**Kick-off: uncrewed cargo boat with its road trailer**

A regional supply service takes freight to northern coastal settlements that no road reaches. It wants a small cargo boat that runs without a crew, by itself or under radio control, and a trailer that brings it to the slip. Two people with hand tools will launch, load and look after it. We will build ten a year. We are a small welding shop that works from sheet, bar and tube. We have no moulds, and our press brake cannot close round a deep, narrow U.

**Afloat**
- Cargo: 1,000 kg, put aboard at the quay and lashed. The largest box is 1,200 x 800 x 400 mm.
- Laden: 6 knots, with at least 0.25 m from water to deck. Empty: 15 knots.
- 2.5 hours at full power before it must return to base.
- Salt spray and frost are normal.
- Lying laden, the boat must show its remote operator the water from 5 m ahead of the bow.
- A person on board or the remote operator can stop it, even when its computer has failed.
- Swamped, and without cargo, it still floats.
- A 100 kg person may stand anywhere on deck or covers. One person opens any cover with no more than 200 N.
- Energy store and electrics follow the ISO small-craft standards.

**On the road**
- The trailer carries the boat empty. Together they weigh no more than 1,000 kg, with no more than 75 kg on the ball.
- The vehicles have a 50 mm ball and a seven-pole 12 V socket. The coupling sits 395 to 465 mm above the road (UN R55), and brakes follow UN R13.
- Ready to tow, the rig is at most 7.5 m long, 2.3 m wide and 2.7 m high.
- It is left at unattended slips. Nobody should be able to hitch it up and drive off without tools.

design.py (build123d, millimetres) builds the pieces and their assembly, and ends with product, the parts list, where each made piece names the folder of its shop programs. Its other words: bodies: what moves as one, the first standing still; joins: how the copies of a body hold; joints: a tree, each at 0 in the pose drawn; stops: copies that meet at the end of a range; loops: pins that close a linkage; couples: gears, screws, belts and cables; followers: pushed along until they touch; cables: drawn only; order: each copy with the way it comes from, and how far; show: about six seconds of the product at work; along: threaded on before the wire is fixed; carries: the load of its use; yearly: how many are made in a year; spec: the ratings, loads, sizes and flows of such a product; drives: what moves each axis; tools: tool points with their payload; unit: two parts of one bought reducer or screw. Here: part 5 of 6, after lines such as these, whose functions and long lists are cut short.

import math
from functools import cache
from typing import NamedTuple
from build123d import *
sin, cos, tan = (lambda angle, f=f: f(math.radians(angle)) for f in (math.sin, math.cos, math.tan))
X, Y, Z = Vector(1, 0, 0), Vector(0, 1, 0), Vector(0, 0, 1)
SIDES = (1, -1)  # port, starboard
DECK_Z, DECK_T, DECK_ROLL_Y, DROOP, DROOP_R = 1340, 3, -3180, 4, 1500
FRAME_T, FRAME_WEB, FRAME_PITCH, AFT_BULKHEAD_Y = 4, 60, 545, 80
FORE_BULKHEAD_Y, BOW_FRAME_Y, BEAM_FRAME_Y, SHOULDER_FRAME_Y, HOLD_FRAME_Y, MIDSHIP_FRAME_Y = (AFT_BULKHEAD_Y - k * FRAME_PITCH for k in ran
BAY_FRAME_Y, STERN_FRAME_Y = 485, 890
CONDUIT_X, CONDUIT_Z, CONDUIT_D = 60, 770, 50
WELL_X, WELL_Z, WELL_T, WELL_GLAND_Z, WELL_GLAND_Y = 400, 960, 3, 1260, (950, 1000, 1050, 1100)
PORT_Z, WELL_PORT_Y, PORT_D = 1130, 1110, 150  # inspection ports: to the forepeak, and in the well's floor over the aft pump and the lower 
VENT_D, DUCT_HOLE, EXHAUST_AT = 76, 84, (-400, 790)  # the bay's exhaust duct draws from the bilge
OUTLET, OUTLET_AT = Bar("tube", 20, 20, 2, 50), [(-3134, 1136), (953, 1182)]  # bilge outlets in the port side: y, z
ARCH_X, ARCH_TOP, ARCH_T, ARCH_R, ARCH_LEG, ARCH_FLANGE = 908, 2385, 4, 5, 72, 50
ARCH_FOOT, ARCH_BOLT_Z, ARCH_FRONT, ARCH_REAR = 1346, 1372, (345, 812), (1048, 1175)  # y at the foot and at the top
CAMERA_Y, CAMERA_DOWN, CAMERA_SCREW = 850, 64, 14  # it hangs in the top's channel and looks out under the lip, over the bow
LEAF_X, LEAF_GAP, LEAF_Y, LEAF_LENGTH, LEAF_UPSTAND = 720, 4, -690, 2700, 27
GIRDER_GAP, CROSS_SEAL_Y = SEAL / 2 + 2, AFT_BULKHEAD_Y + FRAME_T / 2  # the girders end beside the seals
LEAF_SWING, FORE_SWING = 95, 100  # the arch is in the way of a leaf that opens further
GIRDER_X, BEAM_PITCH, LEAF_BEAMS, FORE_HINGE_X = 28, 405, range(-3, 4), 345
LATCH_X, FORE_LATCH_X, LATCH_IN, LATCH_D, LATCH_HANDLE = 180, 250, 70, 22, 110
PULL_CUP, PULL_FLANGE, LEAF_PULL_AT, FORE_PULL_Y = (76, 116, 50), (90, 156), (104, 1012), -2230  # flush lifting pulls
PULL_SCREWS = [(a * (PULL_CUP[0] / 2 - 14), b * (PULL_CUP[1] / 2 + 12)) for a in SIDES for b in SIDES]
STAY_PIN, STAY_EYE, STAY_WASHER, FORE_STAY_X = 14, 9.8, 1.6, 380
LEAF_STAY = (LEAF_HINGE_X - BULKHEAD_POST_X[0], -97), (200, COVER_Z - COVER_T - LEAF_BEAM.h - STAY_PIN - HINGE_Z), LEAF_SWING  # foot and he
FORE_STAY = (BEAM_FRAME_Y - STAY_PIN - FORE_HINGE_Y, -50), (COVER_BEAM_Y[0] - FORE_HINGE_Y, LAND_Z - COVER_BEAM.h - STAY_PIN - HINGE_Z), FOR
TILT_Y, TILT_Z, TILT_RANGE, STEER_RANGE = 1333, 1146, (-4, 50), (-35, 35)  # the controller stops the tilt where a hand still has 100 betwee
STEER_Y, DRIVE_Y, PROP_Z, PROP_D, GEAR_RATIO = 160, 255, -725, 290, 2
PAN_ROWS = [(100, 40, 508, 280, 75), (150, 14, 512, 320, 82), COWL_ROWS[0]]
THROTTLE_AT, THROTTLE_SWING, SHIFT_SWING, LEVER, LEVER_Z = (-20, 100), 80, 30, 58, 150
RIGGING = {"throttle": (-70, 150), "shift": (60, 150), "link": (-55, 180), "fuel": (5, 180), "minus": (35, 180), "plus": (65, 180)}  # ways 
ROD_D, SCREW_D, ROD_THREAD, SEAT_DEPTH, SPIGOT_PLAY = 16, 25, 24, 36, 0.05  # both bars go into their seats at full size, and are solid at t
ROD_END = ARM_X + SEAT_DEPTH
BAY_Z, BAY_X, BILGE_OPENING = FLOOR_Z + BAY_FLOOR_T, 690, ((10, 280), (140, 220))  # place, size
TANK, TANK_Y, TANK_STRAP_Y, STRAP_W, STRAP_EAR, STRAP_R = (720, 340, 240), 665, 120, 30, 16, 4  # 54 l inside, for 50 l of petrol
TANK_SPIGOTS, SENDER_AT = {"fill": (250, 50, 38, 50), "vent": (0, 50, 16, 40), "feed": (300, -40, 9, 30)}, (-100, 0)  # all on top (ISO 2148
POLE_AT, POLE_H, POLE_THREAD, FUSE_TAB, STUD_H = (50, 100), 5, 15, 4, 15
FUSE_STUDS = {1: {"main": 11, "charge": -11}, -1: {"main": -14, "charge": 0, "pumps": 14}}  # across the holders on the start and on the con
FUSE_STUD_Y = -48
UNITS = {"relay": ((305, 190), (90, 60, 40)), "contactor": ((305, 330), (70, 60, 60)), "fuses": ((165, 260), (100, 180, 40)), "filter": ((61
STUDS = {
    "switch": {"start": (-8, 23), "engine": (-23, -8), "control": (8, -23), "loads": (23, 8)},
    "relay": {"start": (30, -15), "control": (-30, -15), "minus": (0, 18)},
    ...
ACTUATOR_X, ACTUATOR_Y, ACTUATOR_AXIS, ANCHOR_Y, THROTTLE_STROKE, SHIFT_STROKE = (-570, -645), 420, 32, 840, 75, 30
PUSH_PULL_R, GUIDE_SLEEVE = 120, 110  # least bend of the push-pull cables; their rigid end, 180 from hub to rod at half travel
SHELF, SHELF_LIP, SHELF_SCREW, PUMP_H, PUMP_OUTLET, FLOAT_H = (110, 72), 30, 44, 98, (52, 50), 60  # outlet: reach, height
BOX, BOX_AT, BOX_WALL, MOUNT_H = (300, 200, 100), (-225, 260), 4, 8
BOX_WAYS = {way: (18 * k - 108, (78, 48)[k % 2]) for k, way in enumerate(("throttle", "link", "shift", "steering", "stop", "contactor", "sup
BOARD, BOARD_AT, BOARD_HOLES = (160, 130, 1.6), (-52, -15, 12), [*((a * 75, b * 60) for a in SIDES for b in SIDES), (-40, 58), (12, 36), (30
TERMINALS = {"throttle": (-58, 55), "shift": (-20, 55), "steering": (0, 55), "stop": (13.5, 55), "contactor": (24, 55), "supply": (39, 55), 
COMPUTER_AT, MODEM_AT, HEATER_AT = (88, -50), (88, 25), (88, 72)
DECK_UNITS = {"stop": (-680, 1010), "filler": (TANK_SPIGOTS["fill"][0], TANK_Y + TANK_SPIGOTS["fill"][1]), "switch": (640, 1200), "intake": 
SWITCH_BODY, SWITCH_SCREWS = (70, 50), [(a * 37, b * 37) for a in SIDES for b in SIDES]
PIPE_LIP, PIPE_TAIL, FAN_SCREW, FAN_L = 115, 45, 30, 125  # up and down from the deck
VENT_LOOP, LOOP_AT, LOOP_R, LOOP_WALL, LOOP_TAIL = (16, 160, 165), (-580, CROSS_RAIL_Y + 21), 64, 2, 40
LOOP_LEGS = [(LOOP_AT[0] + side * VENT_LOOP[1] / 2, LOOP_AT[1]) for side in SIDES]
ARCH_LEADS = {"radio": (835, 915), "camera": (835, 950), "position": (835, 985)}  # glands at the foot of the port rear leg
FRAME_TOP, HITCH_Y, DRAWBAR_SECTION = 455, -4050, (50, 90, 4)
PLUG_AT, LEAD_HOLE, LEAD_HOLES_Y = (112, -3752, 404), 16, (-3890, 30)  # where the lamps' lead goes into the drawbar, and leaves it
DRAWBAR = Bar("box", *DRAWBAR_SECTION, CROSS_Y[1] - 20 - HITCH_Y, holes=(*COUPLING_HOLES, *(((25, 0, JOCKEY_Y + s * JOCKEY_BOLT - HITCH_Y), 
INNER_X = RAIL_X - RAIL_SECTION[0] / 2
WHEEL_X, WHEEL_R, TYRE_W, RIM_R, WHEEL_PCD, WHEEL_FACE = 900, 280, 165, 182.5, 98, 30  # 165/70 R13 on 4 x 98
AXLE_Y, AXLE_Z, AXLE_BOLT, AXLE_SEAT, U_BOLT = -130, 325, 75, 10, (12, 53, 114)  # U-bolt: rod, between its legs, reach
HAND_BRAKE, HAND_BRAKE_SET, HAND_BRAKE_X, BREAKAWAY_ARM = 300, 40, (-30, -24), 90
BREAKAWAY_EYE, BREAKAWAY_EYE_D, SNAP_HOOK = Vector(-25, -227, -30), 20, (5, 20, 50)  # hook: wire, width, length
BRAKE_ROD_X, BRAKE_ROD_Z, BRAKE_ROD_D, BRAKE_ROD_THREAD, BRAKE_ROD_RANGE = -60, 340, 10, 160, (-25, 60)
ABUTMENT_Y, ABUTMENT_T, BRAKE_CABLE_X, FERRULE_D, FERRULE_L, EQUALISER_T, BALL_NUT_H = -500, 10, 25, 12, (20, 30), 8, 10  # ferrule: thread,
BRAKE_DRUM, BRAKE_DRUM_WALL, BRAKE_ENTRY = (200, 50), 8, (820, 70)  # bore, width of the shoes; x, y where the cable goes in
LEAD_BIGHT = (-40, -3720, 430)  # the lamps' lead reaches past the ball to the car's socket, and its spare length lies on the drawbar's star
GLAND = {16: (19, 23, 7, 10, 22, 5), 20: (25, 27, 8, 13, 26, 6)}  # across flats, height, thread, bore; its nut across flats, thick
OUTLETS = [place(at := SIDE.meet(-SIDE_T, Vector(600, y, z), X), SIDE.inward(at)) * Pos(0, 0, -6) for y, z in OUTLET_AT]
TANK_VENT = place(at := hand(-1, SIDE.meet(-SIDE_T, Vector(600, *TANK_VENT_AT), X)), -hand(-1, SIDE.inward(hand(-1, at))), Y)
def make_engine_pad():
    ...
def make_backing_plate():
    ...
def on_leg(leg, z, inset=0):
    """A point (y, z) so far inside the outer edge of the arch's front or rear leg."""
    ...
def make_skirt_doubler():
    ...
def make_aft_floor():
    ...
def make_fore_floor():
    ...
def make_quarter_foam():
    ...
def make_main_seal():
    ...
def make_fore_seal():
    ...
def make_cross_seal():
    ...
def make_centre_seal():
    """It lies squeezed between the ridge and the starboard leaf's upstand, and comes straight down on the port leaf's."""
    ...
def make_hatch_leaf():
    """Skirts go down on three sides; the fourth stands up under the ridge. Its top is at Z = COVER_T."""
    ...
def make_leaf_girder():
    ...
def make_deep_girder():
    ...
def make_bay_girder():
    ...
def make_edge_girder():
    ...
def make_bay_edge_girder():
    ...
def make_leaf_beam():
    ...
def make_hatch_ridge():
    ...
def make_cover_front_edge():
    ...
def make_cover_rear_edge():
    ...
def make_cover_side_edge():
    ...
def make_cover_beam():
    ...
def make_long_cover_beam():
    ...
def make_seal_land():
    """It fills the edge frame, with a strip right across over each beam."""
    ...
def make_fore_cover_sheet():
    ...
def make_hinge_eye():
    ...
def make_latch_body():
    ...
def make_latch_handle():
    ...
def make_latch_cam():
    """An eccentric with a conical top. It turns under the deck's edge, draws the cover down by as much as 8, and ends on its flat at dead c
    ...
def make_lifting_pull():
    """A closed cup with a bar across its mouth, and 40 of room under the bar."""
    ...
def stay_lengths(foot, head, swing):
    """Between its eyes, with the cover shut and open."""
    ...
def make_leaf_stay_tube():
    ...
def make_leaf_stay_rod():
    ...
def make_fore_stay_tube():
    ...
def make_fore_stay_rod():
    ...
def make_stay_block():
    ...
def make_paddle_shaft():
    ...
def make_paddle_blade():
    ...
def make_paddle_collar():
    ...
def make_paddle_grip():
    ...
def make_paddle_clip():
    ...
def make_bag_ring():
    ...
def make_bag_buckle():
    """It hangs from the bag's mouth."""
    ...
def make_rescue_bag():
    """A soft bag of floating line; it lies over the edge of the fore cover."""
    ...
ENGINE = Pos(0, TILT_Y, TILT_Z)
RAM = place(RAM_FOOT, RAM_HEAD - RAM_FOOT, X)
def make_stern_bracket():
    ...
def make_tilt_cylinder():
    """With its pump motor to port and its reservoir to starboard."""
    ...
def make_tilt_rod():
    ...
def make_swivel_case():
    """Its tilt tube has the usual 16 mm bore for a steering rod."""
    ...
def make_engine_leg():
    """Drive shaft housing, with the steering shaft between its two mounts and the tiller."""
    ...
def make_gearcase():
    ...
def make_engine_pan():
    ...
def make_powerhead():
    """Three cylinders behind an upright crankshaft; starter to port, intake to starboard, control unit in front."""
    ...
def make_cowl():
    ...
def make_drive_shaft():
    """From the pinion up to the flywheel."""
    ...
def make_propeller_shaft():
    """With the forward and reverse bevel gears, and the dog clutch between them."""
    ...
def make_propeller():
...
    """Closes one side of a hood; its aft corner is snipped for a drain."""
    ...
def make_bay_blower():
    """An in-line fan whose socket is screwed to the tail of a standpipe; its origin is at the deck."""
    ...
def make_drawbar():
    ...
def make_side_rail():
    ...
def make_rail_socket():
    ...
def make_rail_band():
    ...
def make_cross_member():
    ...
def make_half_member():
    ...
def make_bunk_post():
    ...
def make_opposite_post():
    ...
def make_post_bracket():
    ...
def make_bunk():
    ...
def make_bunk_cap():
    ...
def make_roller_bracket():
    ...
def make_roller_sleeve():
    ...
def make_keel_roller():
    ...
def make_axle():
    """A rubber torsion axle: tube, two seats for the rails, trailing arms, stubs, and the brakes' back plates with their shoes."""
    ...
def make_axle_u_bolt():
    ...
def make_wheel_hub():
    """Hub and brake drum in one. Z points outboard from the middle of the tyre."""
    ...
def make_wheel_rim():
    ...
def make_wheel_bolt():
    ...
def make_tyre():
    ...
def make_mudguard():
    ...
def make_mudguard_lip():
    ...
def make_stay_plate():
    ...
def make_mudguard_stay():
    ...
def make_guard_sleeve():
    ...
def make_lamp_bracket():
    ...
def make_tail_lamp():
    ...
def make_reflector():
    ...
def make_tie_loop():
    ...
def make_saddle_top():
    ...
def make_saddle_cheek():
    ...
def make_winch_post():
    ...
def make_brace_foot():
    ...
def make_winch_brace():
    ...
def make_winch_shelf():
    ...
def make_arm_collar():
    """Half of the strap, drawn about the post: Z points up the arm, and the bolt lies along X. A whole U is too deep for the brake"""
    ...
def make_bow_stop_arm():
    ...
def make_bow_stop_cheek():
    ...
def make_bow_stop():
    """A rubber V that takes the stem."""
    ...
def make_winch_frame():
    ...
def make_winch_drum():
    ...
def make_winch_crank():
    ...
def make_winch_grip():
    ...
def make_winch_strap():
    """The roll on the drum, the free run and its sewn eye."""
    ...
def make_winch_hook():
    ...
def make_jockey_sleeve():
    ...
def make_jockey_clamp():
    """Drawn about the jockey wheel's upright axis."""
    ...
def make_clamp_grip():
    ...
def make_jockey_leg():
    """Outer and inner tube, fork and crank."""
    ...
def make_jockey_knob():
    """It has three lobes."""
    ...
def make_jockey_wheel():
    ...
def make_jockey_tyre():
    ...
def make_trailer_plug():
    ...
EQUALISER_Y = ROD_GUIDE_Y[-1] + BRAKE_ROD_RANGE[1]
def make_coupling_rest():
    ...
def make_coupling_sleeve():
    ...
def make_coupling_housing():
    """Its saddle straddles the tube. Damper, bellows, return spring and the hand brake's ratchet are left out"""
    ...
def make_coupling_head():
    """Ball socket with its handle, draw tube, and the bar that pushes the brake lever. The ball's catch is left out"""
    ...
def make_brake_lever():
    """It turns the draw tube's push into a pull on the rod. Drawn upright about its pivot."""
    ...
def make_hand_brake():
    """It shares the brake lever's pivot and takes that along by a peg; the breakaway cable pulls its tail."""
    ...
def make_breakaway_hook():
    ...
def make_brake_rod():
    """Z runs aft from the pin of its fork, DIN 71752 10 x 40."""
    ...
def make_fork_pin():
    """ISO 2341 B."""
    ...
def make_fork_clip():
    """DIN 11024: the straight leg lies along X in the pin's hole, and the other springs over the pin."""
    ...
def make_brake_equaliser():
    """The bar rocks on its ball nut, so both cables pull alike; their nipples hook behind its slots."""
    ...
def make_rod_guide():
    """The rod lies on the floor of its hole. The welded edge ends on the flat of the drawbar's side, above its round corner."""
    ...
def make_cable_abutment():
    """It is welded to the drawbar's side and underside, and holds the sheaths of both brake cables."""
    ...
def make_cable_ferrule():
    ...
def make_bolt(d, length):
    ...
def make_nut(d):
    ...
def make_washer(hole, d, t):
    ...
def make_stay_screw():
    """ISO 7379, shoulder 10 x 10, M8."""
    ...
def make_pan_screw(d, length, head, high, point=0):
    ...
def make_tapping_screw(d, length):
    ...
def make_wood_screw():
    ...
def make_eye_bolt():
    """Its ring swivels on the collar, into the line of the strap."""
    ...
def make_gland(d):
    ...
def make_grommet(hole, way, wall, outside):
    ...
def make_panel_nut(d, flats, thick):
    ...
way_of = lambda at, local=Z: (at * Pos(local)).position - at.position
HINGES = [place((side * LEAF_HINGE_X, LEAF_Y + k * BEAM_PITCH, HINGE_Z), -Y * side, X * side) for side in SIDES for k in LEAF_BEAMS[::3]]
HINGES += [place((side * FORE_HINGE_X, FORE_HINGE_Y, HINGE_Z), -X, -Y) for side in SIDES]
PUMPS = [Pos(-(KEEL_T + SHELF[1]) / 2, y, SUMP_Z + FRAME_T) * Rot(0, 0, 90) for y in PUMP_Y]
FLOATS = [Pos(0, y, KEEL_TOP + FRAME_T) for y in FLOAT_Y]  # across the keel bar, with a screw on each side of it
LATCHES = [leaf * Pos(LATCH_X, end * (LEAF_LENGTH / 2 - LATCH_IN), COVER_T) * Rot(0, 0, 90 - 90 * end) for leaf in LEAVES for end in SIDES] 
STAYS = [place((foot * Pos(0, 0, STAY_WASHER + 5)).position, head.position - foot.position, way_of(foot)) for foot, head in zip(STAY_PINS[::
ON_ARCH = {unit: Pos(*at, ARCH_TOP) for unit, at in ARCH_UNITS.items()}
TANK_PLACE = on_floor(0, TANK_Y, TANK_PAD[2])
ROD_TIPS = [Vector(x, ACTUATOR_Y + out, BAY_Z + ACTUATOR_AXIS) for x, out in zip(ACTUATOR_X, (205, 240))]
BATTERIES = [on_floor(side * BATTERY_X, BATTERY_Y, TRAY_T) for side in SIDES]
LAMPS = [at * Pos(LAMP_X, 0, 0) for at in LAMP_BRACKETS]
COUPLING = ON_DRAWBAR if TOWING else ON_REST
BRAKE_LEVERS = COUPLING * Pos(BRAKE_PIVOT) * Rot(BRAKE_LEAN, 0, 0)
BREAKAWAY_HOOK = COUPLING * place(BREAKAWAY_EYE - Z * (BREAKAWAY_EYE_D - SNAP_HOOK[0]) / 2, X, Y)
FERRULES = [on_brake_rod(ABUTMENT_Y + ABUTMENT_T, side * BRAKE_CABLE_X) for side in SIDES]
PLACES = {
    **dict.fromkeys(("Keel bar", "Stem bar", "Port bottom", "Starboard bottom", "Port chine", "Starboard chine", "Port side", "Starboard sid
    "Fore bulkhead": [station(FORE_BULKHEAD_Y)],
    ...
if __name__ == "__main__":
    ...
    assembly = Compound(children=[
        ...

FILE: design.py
        *[at * make_quarter_foam() for at in PLACES["Quarter foam"]],  # Quarter foam
        *[at * make_eye_bolt() for at in PLACES["Lashing eye"]],  # Lashing eye
        *[at * make_aft_floor() for at in PLACES["Aft floor"]],  # Aft floor
        *[at * make_fore_floor() for at in PLACES["Fore floor"]],  # Fore floor
        *[at * make_tapping_screw(4.8, 25) for at in PLACES["Floor screw"]],  # Floor screw
        *[at * make_grommet(CONDUIT_D, 32, FRAME_T, 56) for at in PLACES["Frame grommet"]],  # Frame grommet
        *[at * make_grommet(DUCT_HOLE, VENT_D, FRAME_T, 96) for at in PLACES["Duct grommet"]],  # Duct grommet
        *[at * make_inspection_port() for at in PLACES["Inspection port"]],  # Inspection port
        *[at * make_tapping_screw(4.8, 16) for at in PLACES["Flange screw"]],  # Flange screw
        *[at * make_scupper_valve() for at in PLACES["Scupper valve"]],  # Scupper valve
        *[at * make_vent_loop() for at in PLACES["Vent loop"]],  # Vent loop
        *[at * make_vent_pipe() for at in PLACES["Vent pipe"]],  # Vent pipe
        *[at * make_vent_hood() for at in PLACES["Vent hood"]],  # Vent hood
        *[at * make_vent_cheek() for at in PLACES["Vent cheek"]],  # Vent cheek
        *[at * make_bay_blower() for at in PLACES["Bay blower"]],  # Bay blower
        *[at * make_tapping_screw(4.8, 13) for at in PLACES["Blower screw"]],  # Blower screw
        *[at * make_tapping_screw(4.8, 16) for at in PLACES["Deck screw"]],  # Deck screw
        *[at * make_bilge_pump() for at in PLACES["Bilge pump"]],  # Bilge pump
        *[at * make_float_switch() for at in PLACES["Float switch"]],  # Float switch
        *[at * make_tapping_screw(4.8, 13) for at in PLACES["Pump screw"]],  # Pump screw
        *[at * make_drain_plug() for at in PLACES["Drain plug"]],  # Drain plug
        *[at * make_anode() for at in PLACES["Anode"]],  # Anode
        *[at * make_bolt(8, 25) for at in PLACES["Anode bolt"]],  # Anode bolt
        *[at * make_nut(8) for at in PLACES["Anode nut"]],  # Anode nut
        *[at * make_engine_pad() for at in PLACES["Engine pad"]],  # Engine pad
        *[at * make_backing_plate() for at in PLACES["Backing plate"]],  # Backing plate
        *[at * make_main_seal() for at in PLACES["Main seal"]],  # Main seal
        *[at * make_cross_seal() for at in PLACES["Cross seal"]],  # Cross seal
        *[at * make_hatch_leaf() for at in PLACES["Hatch leaf"]],  # Hatch leaf
        *[at * make_centre_seal() for at in PLACES["Centre seal"]],  # Centre seal
        *[at * make_leaf_girder() for at in PLACES["Leaf girder"]],  # Leaf girder
        *[at * make_deep_girder() for at in PLACES["Deep girder"]],  # Deep girder
        *[at * make_bay_girder() for at in PLACES["Bay girder"]],  # Bay girder
        *[at * make_edge_girder() for at in PLACES["Edge girder"]],  # Edge girder
        *[at * make_bay_edge_girder() for at in PLACES["Bay edge girder"]],  # Bay edge girder
        *[at * make_leaf_beam() for at in PLACES["Leaf beam"]],  # Leaf beam
        *[at * make_hatch_ridge() for at in PLACES["Hatch ridge"]],  # Hatch ridge
        *[at * make_fore_cover_sheet() for at in PLACES["Fore cover sheet"]],  # Fore cover sheet
        *[at * make_fore_seal() for at in PLACES["Fore seal"]],  # Fore seal
        *[at * make_cover_front_edge() for at in PLACES["Cover front edge"]],  # Cover front edge
        *[at * make_cover_rear_edge() for at in PLACES["Cover rear edge"]],  # Cover rear edge
        *[at * make_cover_side_edge() for at in PLACES["Cover side edge"]],  # Cover side edge
        *[at * make_cover_beam() for at in PLACES["Cover beam"]],  # Cover beam
        *[at * make_long_cover_beam() for at in PLACES["Long cover beam"]],  # Long cover beam
        *[at * make_seal_land() for at in PLACES["Seal land"]],  # Seal land
        *[at * make_skirt_doubler() for at in PLACES["Skirt doubler"]],  # Skirt doubler
        *[at * make_hinge_eye() for at in PLACES["Hinge eye"]],  # Hinge eye
        *[at * make_hinge_eye() for at in PLACES["Cover eye"]],  # Cover eye
        *[at * make_bolt(8, 35) for at in PLACES["Hinge bolt"]],  # Hinge bolt
        *[at * make_nut(8) for at in PLACES["Hinge nut"]],  # Hinge nut
        *[at * make_latch_body() for at in PLACES["Latch body"]],  # Latch body
        *[at * make_latch_handle() for at in PLACES["Latch handle"]],  # Latch handle
        *[at * make_latch_cam() for at in PLACES["Latch cam"]],  # Latch cam
        *[at * make_panel_nut(LATCH_D, 27, 6) for at in PLACES["Latch nut"]],  # Latch nut
        *[at * make_lifting_pull() for at in PLACES["Lifting pull"]],  # Lifting pull
        *[at * make_tapping_screw(4.8, 13) for at in PLACES["Pull screw"]],  # Pull screw
        *[at * make_stay_block() for at in PLACES["Stay block"]],  # Stay block
        *[at * make_washer(8.4, 16, STAY_WASHER) for at in PLACES["Stay washer"]],  # Stay washer
        *[at * make_stay_screw() for at in PLACES["Stay screw"]],  # Stay screw
        *[at * make_leaf_stay_tube() for at in PLACES["Leaf stay tube"]],  # Leaf stay tube
        *[at * make_leaf_stay_rod() for at in PLACES["Leaf stay rod"]],  # Leaf stay rod
        *[at * make_fore_stay_tube() for at in PLACES["Fore stay tube"]],  # Fore stay tube
        *[at * make_fore_stay_rod() for at in PLACES["Fore stay rod"]],  # Fore stay rod
        *[at * make_paddle_shaft() for at in PLACES["Paddle shaft"]],  # Paddle shaft
        *[at * make_paddle_blade() for at in PLACES["Paddle blade"]],  # Paddle blade
        *[at * make_paddle_collar() for at in PLACES["Paddle collar"]],  # Paddle collar
        *[at * make_paddle_grip() for at in PLACES["Paddle grip"]],  # Paddle grip
        *[at * make_paddle_clip() for at in PLACES["Paddle clip"]],  # Paddle clip
        *[at * make_tapping_screw(4.8, 13) for at in PLACES["Clip screw"]],  # Clip screw
        *[at * make_rescue_bag() for at in PLACES["Rescue bag"]],  # Rescue bag
        *[at * make_bag_ring() for at in PLACES["Bag ring"]],  # Bag ring
        *[at * make_bag_buckle() for at in PLACES["Bag buckle"]],  # Bag buckle
        *[at * make_stern_bracket() for at in PLACES["Stern bracket"]],  # Stern bracket
        *[at * make_swivel_case() for at in PLACES["Swivel case"]],  # Swivel case
        *[at * make_engine_leg() for at in PLACES["Engine leg"]],  # Engine leg
        *[at * make_gearcase() for at in PLACES["Gearcase"]],  # Gearcase
        *[at * make_engine_pan() for at in PLACES["Engine pan"]],  # Engine pan
        *[at * make_powerhead() for at in PLACES["Powerhead"]],  # Powerhead
        *[at * make_cowl() for at in PLACES["Cowl"]],  # Cowl
        *[at * make_drive_shaft() for at in PLACES["Drive shaft"]],  # Drive shaft
        *[at * make_propeller_shaft() for at in PLACES["Propeller shaft"]],  # Propeller shaft
        *[at * make_steering_housing() for at in PLACES["Steering housing"]],  # Steering housing
        *[at * make_tilt_cylinder() for at in PLACES["Tilt cylinder"]],  # Tilt cylinder
        *[at * make_tilt_rod() for at in PLACES["Tilt rod"]],  # Tilt rod
        *[at * make_propeller() for at in PLACES["Propeller"]],  # Propeller
        *[at * make_throttle_lever() for at in PLACES["Throttle lever"]],  # Throttle lever
        *[at * make_shift_rod() for at in PLACES["Shift rod"]],  # Shift rod
        *[at * make_bolt(12, 80) for at in PLACES["Upper engine bolt"]],  # Upper engine bolt
        *[at * make_bolt(12, 50) for at in PLACES["Lower engine bolt"]],  # Lower engine bolt
        *[at * make_washer(13, 24, 2.5) for at in PLACES["Engine washer"]],  # Engine washer
        *[at * make_nut(12) for at in PLACES["Engine nut"]],  # Engine nut
        *[at * make_support_rod() for at in PLACES["Support rod"]],  # Support rod
        *[at * make_steering_screw() for at in PLACES["Steering screw"]],  # Steering screw
        *[at * make_steering_spacer() for at in PLACES["Steering spacer"]],  # Steering spacer
        *[at * make_support_arm() for at in PLACES["Support arm"]],  # Support arm
        *[at * make_bolt(10, 30) for at in PLACES["Arm bolt"]],  # Arm bolt
        *[at * make_link_plate() for at in PLACES["Link plate"]],  # Link plate
        *[at * make_link_ear() for at in PLACES["Link ear"]],  # Link ear
        *[at * make_pivot_bush() for at in PLACES["Pivot bush"]],  # Pivot bush
        *[at * make_pivot_bolt() for at in PLACES["Pivot bolt"]],  # Pivot bolt
        *[at * make_fuel_tank() for at in PLACES["Fuel tank"]],  # Fuel tank
        *[at * make_tank_pad() for at in PLACES["Tank pad"]],  # Tank pad
        *[at * make_tank_vent() for at in PLACES["Tank vent"]],  # Tank vent
        *[at * make_tank_strap() for at in PLACES["Tank strap"]],  # Tank strap
        *[at * make_battery() for at in PLACES["Battery"]],  # Battery
        *[at * make_start_fuse() for at in PLACES["Start fuse"]],  # Start fuse
        *[at * make_control_fuse() for at in PLACES["Control fuse"]],  # Control fuse
        *[at * make_bolt(8, 16) for at in PLACES["Terminal bolt"]],  # Terminal bolt
        *[at * make_battery_strap() for at in PLACES["Battery strap"]],  # Battery strap
        *[at * make_tapping_screw(6.3, 16) for at in PLACES["Strap screw"]],  # Strap screw
        *[at * make_main_switch() for at in PLACES["Main switch"]],  # Main switch
        *[at * make_switch_knob() for at in PLACES["Switch knob"]],  # Switch knob
        *[at * make_charge_relay() for at in PLACES["Charge relay"]],  # Charge relay
        *[at * make_steering_contactor() for at in PLACES["Steering contactor"]],  # Steering contactor
        *[at * make_fuse_block() for at in PLACES["Fuse block"]],  # Fuse block
        *[at * make_fuel_filter() for at in PLACES["Fuel filter"]],  # Fuel filter
        *[at * make_actuator_body() for at in PLACES["Actuator body"]],  # Actuator body
        *[at * make_actuator_rod() for at in PLACES["Actuator rod"]],  # Actuator rod
        *[at * make_tapping_screw(4.8, 16) for at in PLACES["Unit screw"]],  # Unit screw
        *[at * make_rubber_mount() for at in PLACES["Rubber mount"]],  # Rubber mount
        *[at * make_tapping_screw(4.8, 25) for at in PLACES["Mount screw"]],  # Mount screw
        *[at * make_control_box() for at in PLACES["Control box"]],  # Control box
        *[at * make_controller_board() for at in PLACES["Controller board"]],  # Controller board
        *[at * make_computer() for at in PLACES["Computer"]],  # Computer
        *[at * make_radio_modem() for at in PLACES["Radio modem"]],  # Radio modem
        *[at * make_heater_pad() for at in PLACES["Heater pad"]],  # Heater pad
        *[at * make_pan_screw(3, 8, 5.6, 2.4) for at in PLACES["Board screw"]],  # Board screw
        *[at * make_box_lid() for at in PLACES["Box lid"]],  # Box lid
        *[at * make_pan_screw(4, 16, 8, 3.1) for at in PLACES["Lid screw"]],  # Lid screw
        *[at * make_box_socket() for at in PLACES["Box socket"]],  # Box socket
        *[at * make_box_plug() for at in PLACES["Box plug"]],  # Box plug
        *[at * make_panel_nut(16, *GLAND[16][4:]) for at in PLACES["Socket nut"]],  # Socket nut
        *[at * make_gland(16) for at in PLACES["Small gland"]],  # Small gland
        *[at * make_panel_nut(16, *GLAND[16][4:]) for at in PLACES["Small gland nut"]],  # Small gland nut
        *[at * make_cable_hub() for at in PLACES["Cable hub"]],  # Cable hub
        *[at * make_panel_nut(16, 22, 5) for at in PLACES["Hub nut"]],  # Hub nut
        *[at * make_gland(20) for at in PLACES["Large gland"]],  # Large gland
        *[at * make_panel_nut(20, *GLAND[20][4:]) for at in PLACES["Large gland nut"]],  # Large gland nut
        *[at * make_position_receiver() for at in PLACES["Position receiver"]],  # Position receiver
        *[at * make_radio_aerial() for at in PLACES["Radio aerial"]],  # Radio aerial
        *[at * make_camera() for at in PLACES["Camera"]],  # Camera
        *[at * make_pan_screw(4, 10, 8, 3.1) for at in PLACES["Camera screw"]],  # Camera screw
        *[at * make_panel_nut(20, *GLAND[20][4:]) for at in PLACES["Panel nut"]],  # Panel nut
        *[at * make_stop_button_body() for at in PLACES["Stop button body"]],  # Stop button body
        *[at * make_stop_button_head() for at in PLACES["Stop button head"]],  # Stop button head
        *[at * make_panel_nut(22, 27, 6) for at in PLACES["Stop button nut"]],  # Stop button nut
        *[at * make_fuel_filler() for at in PLACES["Fuel filler"]],  # Fuel filler
        *[at * make_panel_nut(50, 60, 10) for at in PLACES["Filler nut"]],  # Filler nut
        *[at * make_drawbar() for at in PLACES["Drawbar"]],  # Drawbar
        *[at * make_side_rail() for at in PLACES["Side rail"]],  # Side rail
        *[at * make_rail_socket() for at in PLACES["Rail socket"]],  # Rail socket
        *[at * make_rail_band() for at in PLACES["Rail band"]],  # Rail band
        *[at * make_cross_member() for at in PLACES["Cross member"]],  # Cross member
        *[at * make_half_member() for at in PLACES["Half member"]],  # Half member
        *[at * make_bunk_post() for at in PLACES["Bunk post"]],  # Bunk post
        *[at * make_opposite_post() for at in PLACES["Opposite post"]],  # Opposite post
        *[at * make_post_bracket() for at in PLACES["Post bracket"]],  # Post bracket
        *[at * make_bunk_cap() for at in PLACES["Bunk cap"]],  # Bunk cap
        *[at * make_bunk() for at in PLACES["Bunk"]],  # Bunk
        *[at * make_wood_screw() for at in PLACES["Bunk screw"]],  # Bunk screw
        *[at * make_bolt(10, 25) for at in PLACES["Post bolt"]],  # Post bolt
        *[at * make_nut(10) for at in PLACES["Post nut"]],  # Post nut
        *[at * make_roller_bracket() for at in PLACES["Roller bracket"]],  # Roller bracket
        *[at * make_keel_roller() for at in PLACES["Keel roller"]],  # Keel roller
        *[at * make_roller_sleeve() for at in PLACES["Roller sleeve"]],  # Roller sleeve
        *[at * make_bolt(12, 220) for at in PLACES["Roller bolt"]],  # Roller bolt
        *[at * make_nut(12) for at in PLACES["Roller nut"]],  # Roller nut
        *[at * make_axle() for at in PLACES["Axle"]],  # Axle
        *[at * make_axle_u_bolt() for at in PLACES["Axle U bolt"]],  # Axle U bolt
        *[at * make_nut(12) for at in PLACES["Axle nut"]],  # Axle nut
        *[at * make_wheel_hub() for at in PLACES["Wheel hub"]],  # Wheel hub
        *[at * make_wheel_rim() for at in PLACES["Wheel rim"]],  # Wheel rim
        *[at * make_tyre() for at in PLACES["Tyre"]],  # Tyre
        *[at * make_wheel_bolt() for at in PLACES["Wheel bolt"]],  # Wheel bolt
        *[at * make_mudguard() for at in PLACES["Mudguard"]],  # Mudguard
        *[at * make_mudguard_lip() for at in PLACES["Mudguard lip"]],  # Mudguard lip
        *[at * make_stay_plate() for at in PLACES["Stay plate"]],  # Stay plate
        *[at * make_mudguard_stay() for at in PLACES["Mudguard stay"]],  # Mudguard stay
        *[at * make_guard_sleeve() for at in PLACES["Guard sleeve"]],  # Guard sleeve
        *[at * make_bolt(6, 40) for at in PLACES["Guard bolt"]],  # Guard bolt
        *[at * make_nut(6) for at in PLACES["Guard nut"]],  # Guard nut
        *[at * make_reflector() for at in PLACES["Front reflector"]],  # Front reflector
        *[at * make_reflector() for at in PLACES["Side reflector"]],  # Side reflector
        *[at * make_tie_loop() for at in PLACES["Tie loop"]],  # Tie loop
        *[at * make_lamp_bracket() for at in PLACES["Lamp bracket"]],  # Lamp bracket
        *[at * make_tail_lamp() for at in PLACES["Tail lamp"]],  # Tail lamp
        *[at * make_bolt(6, 12) for at in PLACES["Lamp bolt"]],  # Lamp bolt
        *[at * make_saddle_top() for at in PLACES["Saddle top"]],  # Saddle top
        *[at * make_saddle_cheek() for at in PLACES["Saddle cheek"]],  # Saddle cheek
        *[at * make_bolt(10, 75) for at in PLACES["Saddle bolt"]],  # Saddle bolt
        *[at * make_nut(10) for at in PLACES["Saddle nut"]],  # Saddle nut
        *[at * make_winch_post() for at in PLACES["Winch post"]],  # Winch post
        *[at * make_brace_foot() for at in PLACES["Brace foot"]],  # Brace foot
        *[at * make_winch_brace() for at in PLACES["Winch brace"]],  # Winch brace
        *[at * make_winch_shelf() for at in PLACES["Winch shelf"]],  # Winch shelf
        *[at * make_arm_collar() for at in PLACES["Arm collar"]],  # Arm collar
        *[at * make_bolt(10, 75) for at in PLACES["Collar bolt"]],  # Collar bolt
        *[at * make_nut(10) for at in PLACES["Collar nut"]],  # Collar nut
        *[at * make_bow_stop_arm() for at in PLACES["Bow stop arm"]],  # Bow stop arm
        *[at * make_bow_stop_cheek() for at in PLACES["Bow stop cheek"]],  # Bow stop cheek
        *[at * make_bow_stop() for at in PLACES["Bow stop"]],  # Bow stop
        *[at * make_bolt(10, 65) for at in PLACES["Bow stop bolt"]],  # Bow stop bolt
        *[at * make_nut(10) for at in PLACES["Bow stop nut"]],  # Bow stop nut
        *[at * make_winch_frame() for at in PLACES["Winch frame"]],  # Winch frame
        *[at * make_winch_strap() for at in PLACES["Winch strap"]],  # Winch strap
        *[at * make_winch_drum() for at in PLACES["Winch drum"]],  # Winch drum
        *[at * make_winch_crank() for at in PLACES["Winch crank"]],  # Winch crank
        *[at * make_winch_grip() for at in PLACES["Winch grip"]],  # Winch grip
        *[at * make_winch_hook() for at in PLACES["Winch hook"]],  # Winch hook
        *[at * make_bolt(10, 25) for at in PLACES["Winch bolt"]],  # Winch bolt
        *[at * make_nut(10) for at in PLACES["Winch nut"]],  # Winch nut
        *[at * make_jockey_clamp() for at in PLACES["Jockey clamp"]],  # Jockey clamp
        *[at * make_clamp_grip() for at in PLACES["Clamp grip"]],  # Clamp grip
        *[at * make_jockey_leg() for at in PLACES["Jockey leg"]],  # Jockey leg
        *[at * make_jockey_knob() for at in PLACES["Jockey knob"]],  # Jockey knob
        *[at * make_jockey_wheel() for at in PLACES["Jockey wheel"]],  # Jockey wheel
        *[at * make_jockey_tyre() for at in PLACES["Jockey tyre"]],  # Jockey tyre
        *[at * make_jockey_sleeve() for at in PLACES["Jockey sleeve"]],  # Jockey sleeve
        *[at * make_bolt(10, 70) for at in PLACES["Jockey bolt"]],  # Jockey bolt
        *[at * make_nut(10) for at in PLACES["Jockey nut"]],  # Jockey nut
        *[at * make_grommet(LEAD_HOLE, 8, DRAWBAR.wall, 20) for at in PLACES["Lead grommet"]],  # Lead grommet
        *[at * make_trailer_plug() for at in PLACES["Trailer plug"]],  # Trailer plug
        *[at * make_coupling_rest() for at in PLACES["Coupling rest"]],  # Coupling rest
        *[at * make_coupling_sleeve() for at in PLACES["Coupling sleeve"]],  # Coupling sleeve
        *[at * make_coupling_housing() for at in PLACES["Coupling housing"]],  # Coupling housing
        *[at * make_coupling_head() for at in PLACES["Coupling head"]],  # Coupling head
        *[at * make_brake_lever() for at in PLACES["Brake lever"]],  # Brake lever
        *[at * make_hand_brake() for at in PLACES["Hand brake"]],  # Hand brake
        *[at * make_breakaway_hook() for at in PLACES["Breakaway hook"]],  # Breakaway hook
        *[at * make_bolt(12, 120) for at in PLACES["Coupling bolt"]],  # Coupling bolt
        *[at * make_nut(12) for at in PLACES["Coupling nut"]],  # Coupling nut
        *[at * make_rod_guide() for at in PLACES["Rod guide"]],  # Rod guide
        *[at * make_brake_rod() for at in PLACES["Brake rod"]],  # Brake rod
        *[at * make_fork_pin() for at in PLACES["Fork pin"]],  # Fork pin
        *[at * make_fork_clip() for at in PLACES["Fork clip"]],  # Fork clip
        *[at * make_brake_equaliser() for at in PLACES["Brake equaliser"]],  # Brake equaliser
        *[at * make_nut(BRAKE_ROD_D) for at in PLACES["Equaliser nut"]],  # Equaliser nut
        *[at * make_cable_abutment() for at in PLACES["Cable abutment"]],  # Cable abutment
        *[at * make_cable_ferrule() for at in PLACES["Cable ferrule"]],  # Cable ferrule
        *[at * make_panel_nut(FERRULE_D, 19, 6) for at in PLACES["Ferrule nut"]],  # Ferrule nut
    ])


# ================================================================ Cables and hoses, but for the trailer's lead
on_engine = lambda *at: ENGINE.position + Vector(*at)
in_box = lambda *at: BOX_PLACE.position + Vector(*at)
pole = lambda side, sign: BATTERIES[side < 0].position + POLES[sign < 0]
fused = lambda side, name: pole(side, 1) + (FUSE_STUDS[side][name], FUSE_STUD_Y, STUD_H)
stud = lambda unit, name: Vector(*UNITS[unit][0], BAY_Z + UNITS[unit][1][2] + STUD_H) + STUDS[unit][name]

switched = lambda name: Vector(*DECK_UNITS["switch"], DECK_Z - SWITCH_BODY[1] - STUD_H) + STUDS["switch"][name]
spigot = lambda name: TANK_PLACE.position + (*TANK_SPIGOTS[name][:2], TANK[2] + TANK_SPIGOTS[name][3])
terminal = lambda way, z: in_box(BOARD_AT[0] + TERMINALS[way][0], BOARD_AT[1] + TERMINALS[way][1], z)
under_deck = lambda unit, depth: Vector(*DECK_UNITS[unit], DECK_Z - depth)
level = lambda at, z: Vector(at.X, at.Y, z)
run = lambda start, z, *corners: [start, level(start, z), *(Vector(*at, z) for at in corners)]
over = lambda a, b, z, *corners: [*run(a, z, *corners), level(b, z), b]
PLUS, MINUS, SHEATH, HOSE = "red rubber", "black rubber", "#55585c rubber", "#d9d9d2 plastic"
on_pump = lambda k, x: PUMPS[k].position + (x, 0, PUMP_H)
on_float = lambda k, y: FLOATS[k].position + (0, y, FLOAT_H)
LOOP_Z, BEHIND_BOX, PLUG_Z = WELL_Z + 60, BOX_AT[1] + BOX[1] / 2 + 82, BOARD_AT[2] + 8


def cable(d, finish, *route, bend=4):
    """Straights, and bends of so many diameters, along a run of corners. A body's name among them holds the corners after it."""
    body, corners = "hull", []
    for item in route:
        body = item if isinstance(item, str) else body
        corners += [] if isinstance(item, str) else [(body, Vector(item))]
    ways = [(b - a).normalized() for (_, a), (_, b) in zip(corners, corners[1:])]
    through = [(*corners[0], ways[0])]
    for (body, at), u, v in zip(corners[1:], ways, ways[1:]):
        reach = bend * d * tan(u.get_angle(v) / 2)
        through += [(body, at - u * reach, u), (body, at + v * reach, v)][reach < 0.1:]
    return {"d": d, "finish": finish, "through": [[body, list(at), list(way)] for body, at, way in (*through, (*corners[-1], ways[-1]))]}


def to_well(side, k, x, z):
    """Up the quarter and through a gland into the motor well."""
    return [(side * x, WELL_GLAND_Y[k], z), *((side * at, WELL_GLAND_Y[k], WELL_GLAND_Z) for at in (x, WELL_X - 28, WELL_X - 85))]


def into_pan(name, *end):
    x, z = RIGGING[name]
    return [on_engine(x, 42, z), *(end or [on_engine(x, 150, z + 35)])]


def to_engine(name, side, k, x, z):
    """It hangs in a loop down to the well's floor, with more than 400 to spare at full lock and tilt."""
    across, up = RIGGING[name]
    return [*to_well(side, k, x, z), (side * 270, WELL_GLAND_Y[k], LOOP_Z), (across, WELL_GLAND_Y[k], LOOP_Z), "engine", on_engine(across, -200, up), *into_pan(name)]


def to_steering(side, x, z):
    end = on_engine(side * 140, -156, 46)
    return [*to_well(side, 0, x, z), *((side * 340, y, LOOP_Z - 20) for y in (WELL_GLAND_Y[0], end.Y)), "steering housing", end + X * side * 100, end]


def to_tilt_pump(x, y, bight):
    """From the pan it hangs in a bight to port, behind the stern bracket, with slack for full tilt and lock."""
    loop = [on_engine(across, y, z) for across, z in ((bight, 40), (bight, -80), (x + 10, -80))]
    return ["engine", *run(on_engine(x, y, PAN_ROWS[0][0]), TILT_Z + 60), "tilt cylinder", *loop, *((ENGINE * RAM * Pos(52, 0, up)).position for up in (270, 190))]


def push_pull(name, actuator, k, loop, body, end):
    """It sweeps across the well and back to the engine, which swings inside that loop."""
    tip, (across, up) = ROD_TIPS[actuator], RIGGING[name]
    route = [f"{name} plunger", tip, "hull", (tip.X, ANCHOR_Y, tip.Z), *to_well(-1, k, -tip.X, tip.Z), loop[0], "engine", loop[1], on_engine(across, -90, up), *into_pan(name, body, end)]
    return cable(8, PLUS, *route, bend=PUSH_PULL_R / 8)


def to_box(way, z, *end):
    """Down from this height to its plug, and inside from the socket to the board's header of that name."""
    x, up = BOX_WAYS[way]
    behind_plug = Vector(BOX_AT[0] + x, BEHIND_BOX, BAY_Z + MOUNT_H + up)
    return [level(behind_plug, z), behind_plug, in_box(x, 76, up), *(end or [terminal(way, up), terminal(way, PLUG_Z)])]


def from_arch(name, k, start, *end):
    """Along the top's rear lip, down inside the port rear leg, through the deck and across the bay."""
    leg = lambda z: Vector(ARCH_X - 12, *on_leg(ARCH_REAR, z, 36 - 9 * k))
    top, gland, z = leg(ARCH_TOP - 40), ARCH_LEADS[name], 1274 - 12 * k
    route = [*start, (start[0].X, top.Y, top.Z), top, leg(DECK_Z + 170), (*gland, DECK_Z + 70), (*gland, z), (680, gland[1], z), (680, 520, z), *to_box(name, z, *end)]
    return cable(5, SHEATH, *route)


puck = lambda unit: run(ON_ARCH[unit].position - Z * 14, ARCH_TOP - 40)
to_computer = lambda way, x: [in_box(x, -40, BOX_WAYS[way][1]), in_box(x, -40, BOARD_AT[2] + 28)]
to_header = lambda way, header, x: [terminal(header, z) + X * x for z in (BOX_WAYS[way][1], PLUG_Z)]
from_pump = lambda k, reach: [(PUMPS[k] * Pos(0, -y, PUMP_OUTLET[1])).position for y in (PUMP_OUTLET[0], reach)]
lead_bight = lambda x, y, z: [(x, y - 100, 310), (x, y, z - 65), (x, y, z), (x, y - 125, z), (x, y - 125, 330), (0, LEAD_HOLES_Y[0], 330)]
by_breakaway_eye = lambda y, z: COUPLING.position + BREAKAWAY_EYE + (0, y, z)
CAMERA_BACK = PLACES["Camera"][0].position + (0, 32, -CAMERA_DOWN)

# Rails: all 12 V, each with its own return wire; the hull is no return.
#   Start battery (port, 75 Ah) - 300 A fuse on its pole - main switch pole 1 - starter 200 A and tilt pump 60 A, 35 mm2. The outboard charges it with 17 A.
#   Charge link, 16 mm2: start battery - 60 A fuse on its pole - charge relay - 60 A fuse on the other pole - control battery.
#   Control battery (starboard, 75 Ah) - 80 A fuse on its pole - main switch pole 2 - fuse block, 16 mm2:
#     50 A fuse - contactor - steering actuator (motor 40 A at peak, brake, encoder), 2 x 6 mm2; its CAN and enable pair come from the board.
#     5 A fuse - bay blower 2.5 A, which runs whenever the main switch is on; the processor allows no start in its first four minutes.
#     25 A fuse - controller board, 2 x 4 mm2, 22 A at most, with five fuses of its own:
#       5 A - 3.3 V rail, tank sender, and the computer, which feeds modem, position receiver and camera (17 W together, 1.4 A);
#       2 A - heater 0.8 A;
#       behind the first stop relay (30 A), 15 A each - the bridges of the throttle and shift actuators (6 A at 200 N, 20 A stalled), which a shunt and comparator
#       hold to 9 A, enough for 300 N; the processor reads their currents and their potentiometers, and gives up on a stall;
#       behind both stop relays, 3 A - the bridges' gate drivers, the steering's enable line, the contactor's coil, and the coils of the four relays that stand for the
#       outboard's key and trim switch: ignition with the stop line, start, tilt up, tilt down. The outboard's CAN only reports speed and tilt.
#   Control battery - 20 A fuse on its pole, bypassing the main switch - two 5 A fuses - the bilge pumps (3 A each, level switches inside).
#   Leak alarm: from hold and bay a lead each brings the board the pump's signal wire, which is live only while it runs, and the high-water switch,
#   which opens when it floats, so that a broken wire is reported too.
#   Stop circuit, in two channels: each has one of the button's NC contacts, one of the modem's stop contacts and a transistor that the processor arms
#   in series with the coil of its own relay. The processor reads both loops and both relays, and will not arm if they disagree; a watchdog resets it, which disarms it.
#   When either relay drops, ignition, start and tilt lose their feed, the engine's stop line is grounded,
#   both bridges go dead, and the contactor opens, so the steering's brake closes. The outboard's own switch allows a start only in neutral.
# Hoses, ducts and push-pull cables are listed as cables; hose clamps (two at each fuel joint), lugs and the ties that hold all runs to the frames are left out
CABLES = [
    cable(11, PLUS, *over(fused(1, "main"), switched("start"), 1130, (605, 900))),
    cable(11, PLUS, *run(switched("engine"), 1160), *to_engine("plus", 1, 3, 565, 1160)),
    cable(11, MINUS, *run(pole(1, -1), 1150), *to_engine("minus", 1, 2, 550, 1150)),
    cable(8, PLUS, *over(fused(-1, "main"), switched("control"), 1235, (switched("control").X, 450))),
    cable(8, PLUS, *over(switched("loads"), stud("fuses", "plus"), 1235, (switched("loads").X + 10, 410))),
    cable(8, MINUS, *over(pole(-1, -1), stud("fuses", "control"), 1190, (-520, 230))),
    cable(8, MINUS, *over(pole(1, -1), stud("fuses", "start"), 1105)),
    cable(8, PLUS, *over(fused(1, "charge"), stud("relay", "start"), 1125)),
    cable(8, PLUS, *over(fused(-1, "charge"), stud("relay", "control"), 1150, (-400, 150))),
    cable(3, MINUS, *over(stud("relay", "minus"), stud("fuses", "relay"), 935)),
    cable(5, PLUS, *over(fused(-1, "pumps"), stud("fuses", "pumps"), 1120)),
    cable(10, MINUS, *over(stud("fuses", "steering"), stud("contactor", "in"), 975)),
    cable(12, MINUS, *run(stud("contactor", "out"), 1000, (370, 430), (548, 520)), *to_steering(1, 548, 1000)),
    cable(5, SHEATH, *run(stud("contactor", "coil"), 1030, (-200, 385)), *to_box("contactor", 1030)),
    cable(8, MINUS, *run(stud("fuses", "box"), 1010, (-170, 375)), *to_box("supply", 1010)),
    cable(7, SHEATH, *run(on_pump(0, -10), CONDUIT_Z, (-CONDUIT_X, 40), (-CONDUIT_X, 140), (-35, 210)), (-35, 210, 985), (-35, 390, 985), (-195, 390, 985), *to_box("hold", 985, *to_header("hold", "bilge", -4)), bend=3),
    cable(4, SHEATH, *over(on_float(0, 0), on_pump(0, 0) - Y * 12, 745)),
    cable(6, SHEATH, *run(on_float(1, -12), 830, (0, 370)), (0, 370, 977), (0, 410, 977), (-170, 405, 977), *to_box("bay", 977, *to_header("bay", "bilge", 4)), bend=3),
    cable(4, SHEATH, *over(on_float(1, 12), on_pump(1, -10), CONDUIT_Z - 9, (CONDUIT_X - 6, 430), (CONDUIT_X - 6, 540), (0, 950))),
    cable(7, MINUS, *over(stud("fuses", "aft pump"), Vector(CONDUIT_X, 330, CONDUIT_Z), 950), (CONDUIT_X, 1000, CONDUIT_Z), *run(on_pump(1, 10), CONDUIT_Z)[::-1]),
    cable(7, MINUS, *over(stud("fuses", "fore pump"), Vector(CONDUIT_X, 240, CONDUIT_Z), 950), (CONDUIT_X, 10, CONDUIT_Z), *run(on_pump(0, 10), CONDUIT_Z)[::-1]),
    cable(5, MINUS, *run(stud("fuses", "blower"), 1095, (-400, 415), (-455, 500), (-455, 1080)), *(under_deck("blower", 80) - Y * y for y in (80, VENT_D / 2 + 4))),
    cable(5, SHEATH, *run(TANK_PLACE.position + (*SENDER_AT, TANK[2] + 12), 1165), *to_box("sender", 1165)),
    *(cable(7, SHEATH, *run(Vector(x, ACTUATOR_Y + 15, BAY_Z + 94), z), *to_box(way, z), bend=3) for x, way, z in zip(ACTUATOR_X, ("throttle", "shift"), (985, 1025))),
    cable(8, SHEATH, *to_box("link", 1005)[::-1], (-530, 470, 1005), *to_engine("link", -1, 1, 545, 1005), bend=3.5),
    cable(7, SHEATH, *to_box("steering", 1045)[::-1], (-480, 470, 1045), *to_steering(-1, 480, 1045)),
    cable(6, SHEATH, *run(under_deck("stop", 47), 1200), (-600, 900, 1070), (-600, 470, 1070), *to_box("stop", 1070)),
    from_arch("radio", 0, puck("radio"), in_box(*MODEM_AT, BOX_WAYS["radio"][1]), in_box(*MODEM_AT, BOARD_AT[2] + 20)),
    from_arch("camera", 1, [CAMERA_BACK, CAMERA_BACK + Y * 60], in_box(106, 30, 66), in_box(106, -40, 66), in_box(106, -40, BOARD_AT[2] + 28)),
    from_arch("position", 2, puck("position"), *to_computer("position", 118)),
    cable(5, SHEATH, *over(terminal("computer", PLUG_Z), in_box(COMPUTER_AT[0] - 20, COMPUTER_AT[1], BOARD_AT[2] + 28), BOX_PLACE.position.Z + 62)),
    cable(5, SHEATH, in_box(MODEM_AT[0], MODEM_AT[1] - 22, 22), in_box(COMPUTER_AT[0], COMPUTER_AT[1] + 31, 22)),
    cable(2.5, PLUS, *over(terminal("heater", PLUG_Z), in_box(HEATER_AT[0] - 28, HEATER_AT[1], BOX_WALL + 2), BOX_PLACE.position.Z + 38)),
    cable(8, MINUS, *to_tilt_pump(70, 130, 210)),
    push_pull("throttle", 0, 3, [(130, 918, 1190), (130, 1172, 1280)], "throttle lever", (PLACES["Throttle lever"][0] * Pos(LEVER, 0, LEVER_Z)).position),
    push_pull("shift", 1, 2, [(230, 915, 1130), (230, 1170, 1290)], "shift rod", on_engine(LEVER, STEER_Y, LEVER_Z)),
    # Fuel, vent and bilge hoses, and the bay's ducts: the intake ends over the port quarter's bilge, and the exhaust draws from under the floor, in the lowest third (ISO 11105)
    cable(46, MINUS, spigot("fill"), under_deck("filler", 60)),
    cable(22, MINUS, *over(spigot("vent"), Vector(*LOOP_LEGS[0], DECK_Z - LOOP_TAIL), 1225), bend=3),
    cable(22, MINUS, *run(Vector(*LOOP_LEGS[1], DECK_Z - LOOP_TAIL), 1232), (-765, 970, 1228), *((TANK_VENT * Pos(0, 0, z)).position for z in (-130, -50)), bend=3),
    cable(13, MINUS, *over(spigot("feed"), stud("filter", "in"), 1205)),
    cable(12, MINUS, *run(stud("filter", "out"), 1050), *to_engine("fuel", 1, 1, 585, 1050)),
    cable(24, HOSE, *from_pump(0, 175), (CONDUIT_X, MIDSHIP_FRAME_Y + 65, CONDUIT_Z), (CONDUIT_X, -2730, CONDUIT_Z), (CONDUIT_X, -2860, 1000), *((OUTLETS[0] * Pos(0, 0, z)).position for z in (220, OUTLET.length))),
    cable(24, HOSE, *from_pump(1, 140), (100, OUTLET_AT[1][0], 760), (630, OUTLET_AT[1][0], 900), *((OUTLETS[1] * Pos(0, 0, z)).position for z in (265, OUTLET.length)), bend=3),
    cable(VENT_D, HOSE, *run(under_deck("intake", PIPE_TAIL), 900)),
    cable(VENT_D, HOSE, *run(under_deck("blower", FAN_L), EXHAUST_AT[1] + 10), *((EXHAUST_AT[0], y, EXHAUST_AT[1]) for y in (STERN_FRAME_Y + 50, 700)), bend=3),
    # The trailer's lamps
    cable(8, MINUS, "trailer plug", PLUG_AT, "hull", Vector(PLUG_AT) + Z * 95, (135, -3835, 470), (130, LEAD_HOLES_Y[0], 320), *lead_bight(*LEAD_BIGHT), (0, LEAD_HOLES_Y[0], 393), (-14, LEAD_HOLES_Y[1] - 300, 393), (-14, LEAD_HOLES_Y[1], FRAME_TOP - DRAWBAR.h / 2),
          (INNER_X - 6, LEAD_HOLES_Y[1], FRAME_TOP - DRAWBAR.h / 2), (INNER_X - 6, 90, 382), (INNER_X - 6, 1100, 382), (INNER_X - 6, 1170, 360), level(LAMPS[0].position - Y * 70, 360), LAMPS[0].position - Y * 70, LAMPS[0].position + Y * 2, bend=3.5),
    cable(6, MINUS, *(at for lamp, order in zip(LAMPS, SIDES) for at in (lamp.position + Y * 2, lamp.position - Y * 40, level(lamp.position - Y * 40, 366))[::order])),
    # The trailer's brakes: each wire from the equaliser into its sheath, each sheath under the axle to its back plate, and the breakaway cable, hooked back on its own eye
    *(cable(4, "steel", "brake rod", (at.position.X, EQUALISER_Y, BRAKE_ROD_Z), "hull", at.position - Y * FERRULE_L[0]) for at in FERRULES),
    *(cable(10, MINUS, *(at.position + Y * y for y in (FERRULE_L[1], 80)), *((at.position.X, y, WHEEL_R) for y in (AXLE_Y - 90, BRAKE_ENTRY[1])), (side * BRAKE_ENTRY[0], BRAKE_ENTRY[1], WHEEL_R), bend=20) for at, side in zip(FERRULES, SIDES)),
    cable(3, PLUS, "hand brake", (BRAKE_LEVERS * Pos(sum(HAND_BRAKE_X) / 2, 0, -BREAKAWAY_ARM)).position, "hull", *(by_breakaway_eye(*at) for at in ((30, 3), (-30, 3), (-300, -40), (-300, -90), (0, -90))), BREAKAWAY_HOOK.position - Z * SNAP_HOOK[2], bend=7),
]


# ================================================================ Product
PLATE, PROFILE = "aluminium 5052-H32", "aluminium 6063-T6"
STEEL, STAINLESS = "mild steel S235", "stainless steel 316"
BLACK, RED, ORANGE, BRIGHT, ZINC = "#151517 paint", "#b3261a paint", "#e2501c paint", "aluminium", "zinc steel"
ENGINE_BLACK, DARK = "#101216 paint", "black plastic"
OUTBOARD = "outboard motor 37 kW four-stroke, 12 V start and charge, long leg, power tilt with its stop at 66 deg, key-switch and trim harness, start in neutral only, gearbox 2:1, propeller of 10 inch pitch"
STEERING = "electric steering actuator 12 V 40 A, roller screw inside a smooth 25 mm shaft of 17-4 PH with wiper seals, 204 mm, 3 kN rated, 4.5 kN peak, brake, encoder, CAN, IP67"
ACTUATOR = "linear actuator 12 V 6 A, 20 A stalled, 100 mm, 200 N, 75 mm/s, self-locking, potentiometer, IP67, ignition protected"
LEAF_STAY_UNIT, FORE_STAY_UNIT = (f"self-locking telescopic hatch stay, {stay_lengths(*stay)[0]:.0f} to {stay_lengths(*stay)[1]:.0f} mm, 2 kN, eyes 10, A4" for stay in (LEAF_STAY, FORE_STAY))
LATCH, PADDLE, BAG = "quarter-turn hatch latch 22 mm, with a 110 mm handle and a ramped cam, A4", "paddle 1950 mm", "rescue line bag, 25 m, with ring and buckle"
AXLE, WHEEL = "braked torsion axle 1000 kg, auto-reverse drum brakes 200 x 50, taper roller hubs 4 x 98", "trailer wheel 165/70 R13, load index 83, on 4.5J rim"
COUPLING_UNIT = "overrun coupling 750 to 1000 kg for a 50 mm ball and a 50 mm drawbar, nose load 75 kg, with damper, sprung reversing lever, ratchet hand brake and breakaway cable"
BRAKE_LINKAGE = "trailer brake rod M10, cut to length, with fork and equaliser on a ball nut"
WINCH, JOCKEY_UNIT = "hand winch 500 kg with ratchet, spur gearbox 4:1, strap and hook", "jockey wheel 48 mm with clamp, 215 x 65 wheel"
SWITCH, STOP = "panel battery switch, two poles, 12 V 300 A, IP66, ignition protected", "sealed mushroom stop switch, 22 mm, latching, two NC contacts 12 V 6 A, IP67, ignition protected"
ENCLOSURE = "enclosure 300 x 200 x 104, IP67, with sealed lid, tapped bosses and ears"
HATCH_SEAL = "hollow sponge hatch seal {} x 20, soft EPDM, 0.08 N/mm at 6 of squeeze, {}"


def copies(*names):
    return [f"{name}-{k + 1}" for name in names for k in range(len(PLACES[name]))]


def made(material, finish, *names):
    return {name: {"folder": name.lower().replace(" ", "_"), "material": material, "finish": finish} for name in names}


def bought(what, material, finish, grams, *threads, **more):
    return {"bought": what, "material": material, "finish": finish, "grams": grams, **({"threads": list(threads)} if threads else {}), **more}


def standard(what, *names):
    return {name: {"bought": what} for name in names}


def marine(what, *names):
    return {name: {"bought": f"{what} A4", "material": "stainless steel", "finish": "stainless steel"} for name in names}


def thread(male, d, pitch, a, b):
    a, b = (list(Vector(0, 0, end) if isinstance(end, (int, float)) else Vector(end)) for end in (a, b))
    return {"male": male, "d": d, "pitch": pitch, "from": a, "to": b}


def join(how, name, *others):
    """Every copy of a piece to each of the others; or, where a list is given, each copy to its share of that list."""
    mine = copies(name)
    share = lambda other, k: [other] if isinstance(other, str) else other[k * len(other) // len(mine):][: max(1, len(other) // len(mine))]
    return [[copy, partner, how] for other in others for k, copy in enumerate(mine) for partner in share(other, k)]


def put(way, travel, *names):
    """A step for each piece, or for a list of copies."""
    return [{"put": copies(name) if isinstance(name, str) else name, "from": list(Vector(way).normalized()), "travel": travel} for name in names]


def drive_in(*names, travel=60, local=Z, only=slice(None), via=()):
    """Each copy comes along its own axis, after passing the places (x to its side, y, z; None stays) in via. Those that come the same way share a step."""
    steps = {}
    for name in names:
        for copy, at in list(zip(copies(name), PLACES[name]))[only]:
            side, way = math.copysign(1, at.position.X), [at.position, at.position + way_of(at, local) * travel]
            for stop in via:
                way.append(Vector(*(now if to is None else to * sign for now, to, sign in zip(way[-1], stop, (side, 1, 1)))))
            moves = tuple(tuple(round(c, 3) + 0.0 for c in b - a) for a, b in zip(way, way[1:]))
            steps.setdefault((name, moves), []).append(copy)
    return [step for (_, moves), together in steps.items() for step in lead_in(together, *moves)]


def lead_in(together, *moves):
    return [{"put": together, "path": [list(Vector(move)) for move in moves]}]


def group(name, first, *steps):
    return [{"group": name, "steps": [{"put": first}, *steps]}]


def joint(name, kind, on, moves, at, axis, limits=None, **more):
    return {"name": name, "type": kind, "on": on, "moves": moves, "at": list(at), "axis": list(axis), **({"range": list(limits)} if limits else {}), **more}


FRAMES = ["Stern frame", "Bay frame", "Aft bulkhead", "Midship frame", "Hold frame", "Shoulder frame", "Beam frame", "Bow frame", "Fore bulkhead"]
WEBS = {"Inner web": "Shoulder frame", "Outer web": "Shoulder frame", "Fore web": "Beam frame", "Fore outer web": "Beam frame", "Bow web": "Bow frame", "Bow outer web": "Bow frame", "Forefoot web": "Fore bulkhead"}  # and the frame ahead of each
BOTTOMS, CHINES, SIDE_PLATES, QUARTERS = (copies(f"Port {plate}", f"Starboard {plate}") for plate in ("bottom", "chine", "side", "quarter"))
DOUBLERS, EYES = copies("Deck doubler"), copies("Hinge eye", "Cover eye")
COVERS = ["port leaf", "starboard leaf", "fore cover"]
HINGES_OF, LATCHES_OF = (slice(0, 3), slice(3, 6), slice(6, 8)), (slice(0, 2), slice(2, 4), slice(4, 6))
COVER_PIECES = [[f"Hatch leaf-{k + 1}", long, f"Bay girder-{k + 1}", f"Edge girder-{k + 1}", f"Bay edge girder-{k + 1}", *copies("Leaf beam")[len(LEAF_BEAMS) * k:][: len(LEAF_BEAMS)], *copies("Hatch ridge") * k] for k, long in enumerate(copies("Deep girder", "Leaf girder"))]
BAY_BEAMS = [beam for beam, at in zip(copies("Leaf beam"), PLACES["Leaf beam"]) if at.position.Y > CROSS_SEAL_Y]
FORE_EDGES, FORE_BEAMS = copies("Cover front edge", "Cover rear edge", "Cover side edge"), copies("Cover beam", "Long cover beam")
COVER_PIECES += [["Fore cover sheet-1", *FORE_EDGES, "Seal land-1", *FORE_BEAMS]]
UNLATCHED = [{f"latch {k + 1}": 90 for k in range(len(LATCHES))[mine]} for mine in LATCHES_OF]
SEALS_OF = [[*copies("Centre seal") * k, f"Main seal-{k + 1}", f"Cross seal-{k + 1}"] for k in range(2)] + [copies("Fore seal")]
SEAL_BEDS = {"Centre seal-1": "Hatch ridge-1", "Fore seal-1": "Seal land-1"}
PULLS_OF = [copies("Lifting pull")[2 * k:][:2] + copies("Pull screw")[2 * k * len(PULL_SCREWS):][: 2 * len(PULL_SCREWS)] for k in range(len(COVERS))]
STAYS_OF = list(zip(copies("Leaf stay tube", "Fore stay tube"), copies("Leaf stay rod", "Fore stay rod")))
STAY_BLOCKS, STAY_WASHERS, STAY_SCREWS = (copies(f"Stay {piece}") for piece in ("block", "washer", "screw"))
OUTBOARD_PIECES = copies("Stern bracket", "Swivel case", "Tilt cylinder", "Tilt rod", "Engine leg", "Gearcase", "Engine pan", "Powerhead", "Cowl", "Drive shaft", "Propeller shaft", "Propeller", "Throttle lever", "Shift rod")
ROD_THREADS = [thread(False, 10, 1.5, s * ROD_END, s * (ROD_END - ROD_THREAD)) for s in SIDES]
TO_HATCH = [(None, 560, None)]
TO_QUARTER = [(560, None, 1100), (None, 500, None)]
OUT_OF_WELL = [(None, 1020, None), (None, None, 1700)]
UNDER_WELL = [(None, 1200, None), (None, None, 850), (0, WELL_PORT_Y, None), (None, None, WELL_Z + 50), *OUT_OF_WELL]
FROM_BILGE = [(0, BILGE_OPENING[0][1], None), (None, None, 1600)]
to_pull = lambda end: [(LEAF_PULL_AT[0], LEAF_Y + end * LEAF_PULL_AT[1], None), (None, None, 1600)]
TO_MAIN_HATCH = [(None, None, 1200), (None, -1400, None), (None, None, 1600)]


def cover_joints(k):
    """A cover's hinge, and its stay, which follows it."""
    cover, hinge, stay = COVERS[k], HINGES[HINGES_OF[k]][0], (LEAF_STAY, LEAF_STAY, FORE_STAY)[k]
    after = {**UNLATCHED[0], **UNLATCHED[1], "starboard leaf": LEAF_SWING} if k == 0 else UNLATCHED[k]
    shut, out = stay_lengths(*stay)
    return [
        joint(cover, "hinge", "hull", cover, hinge.position, -way_of(hinge), (0, stay[2]), holds_by=list(STAYS_OF[k]), after=after),
        joint(f"{cover} stay foot", "hinge", "hull", f"{cover} stay tube", STAYS[k].position, -way_of(hinge), ((-17, -17, -19)[k], 0), after=after),
        joint(f"{cover} stay", "slide", f"{cover} stay tube", f"{cover} stay rod", STAYS[k].position, way_of(STAYS[k]), (-0.5, out - shut), after=after),
    ]
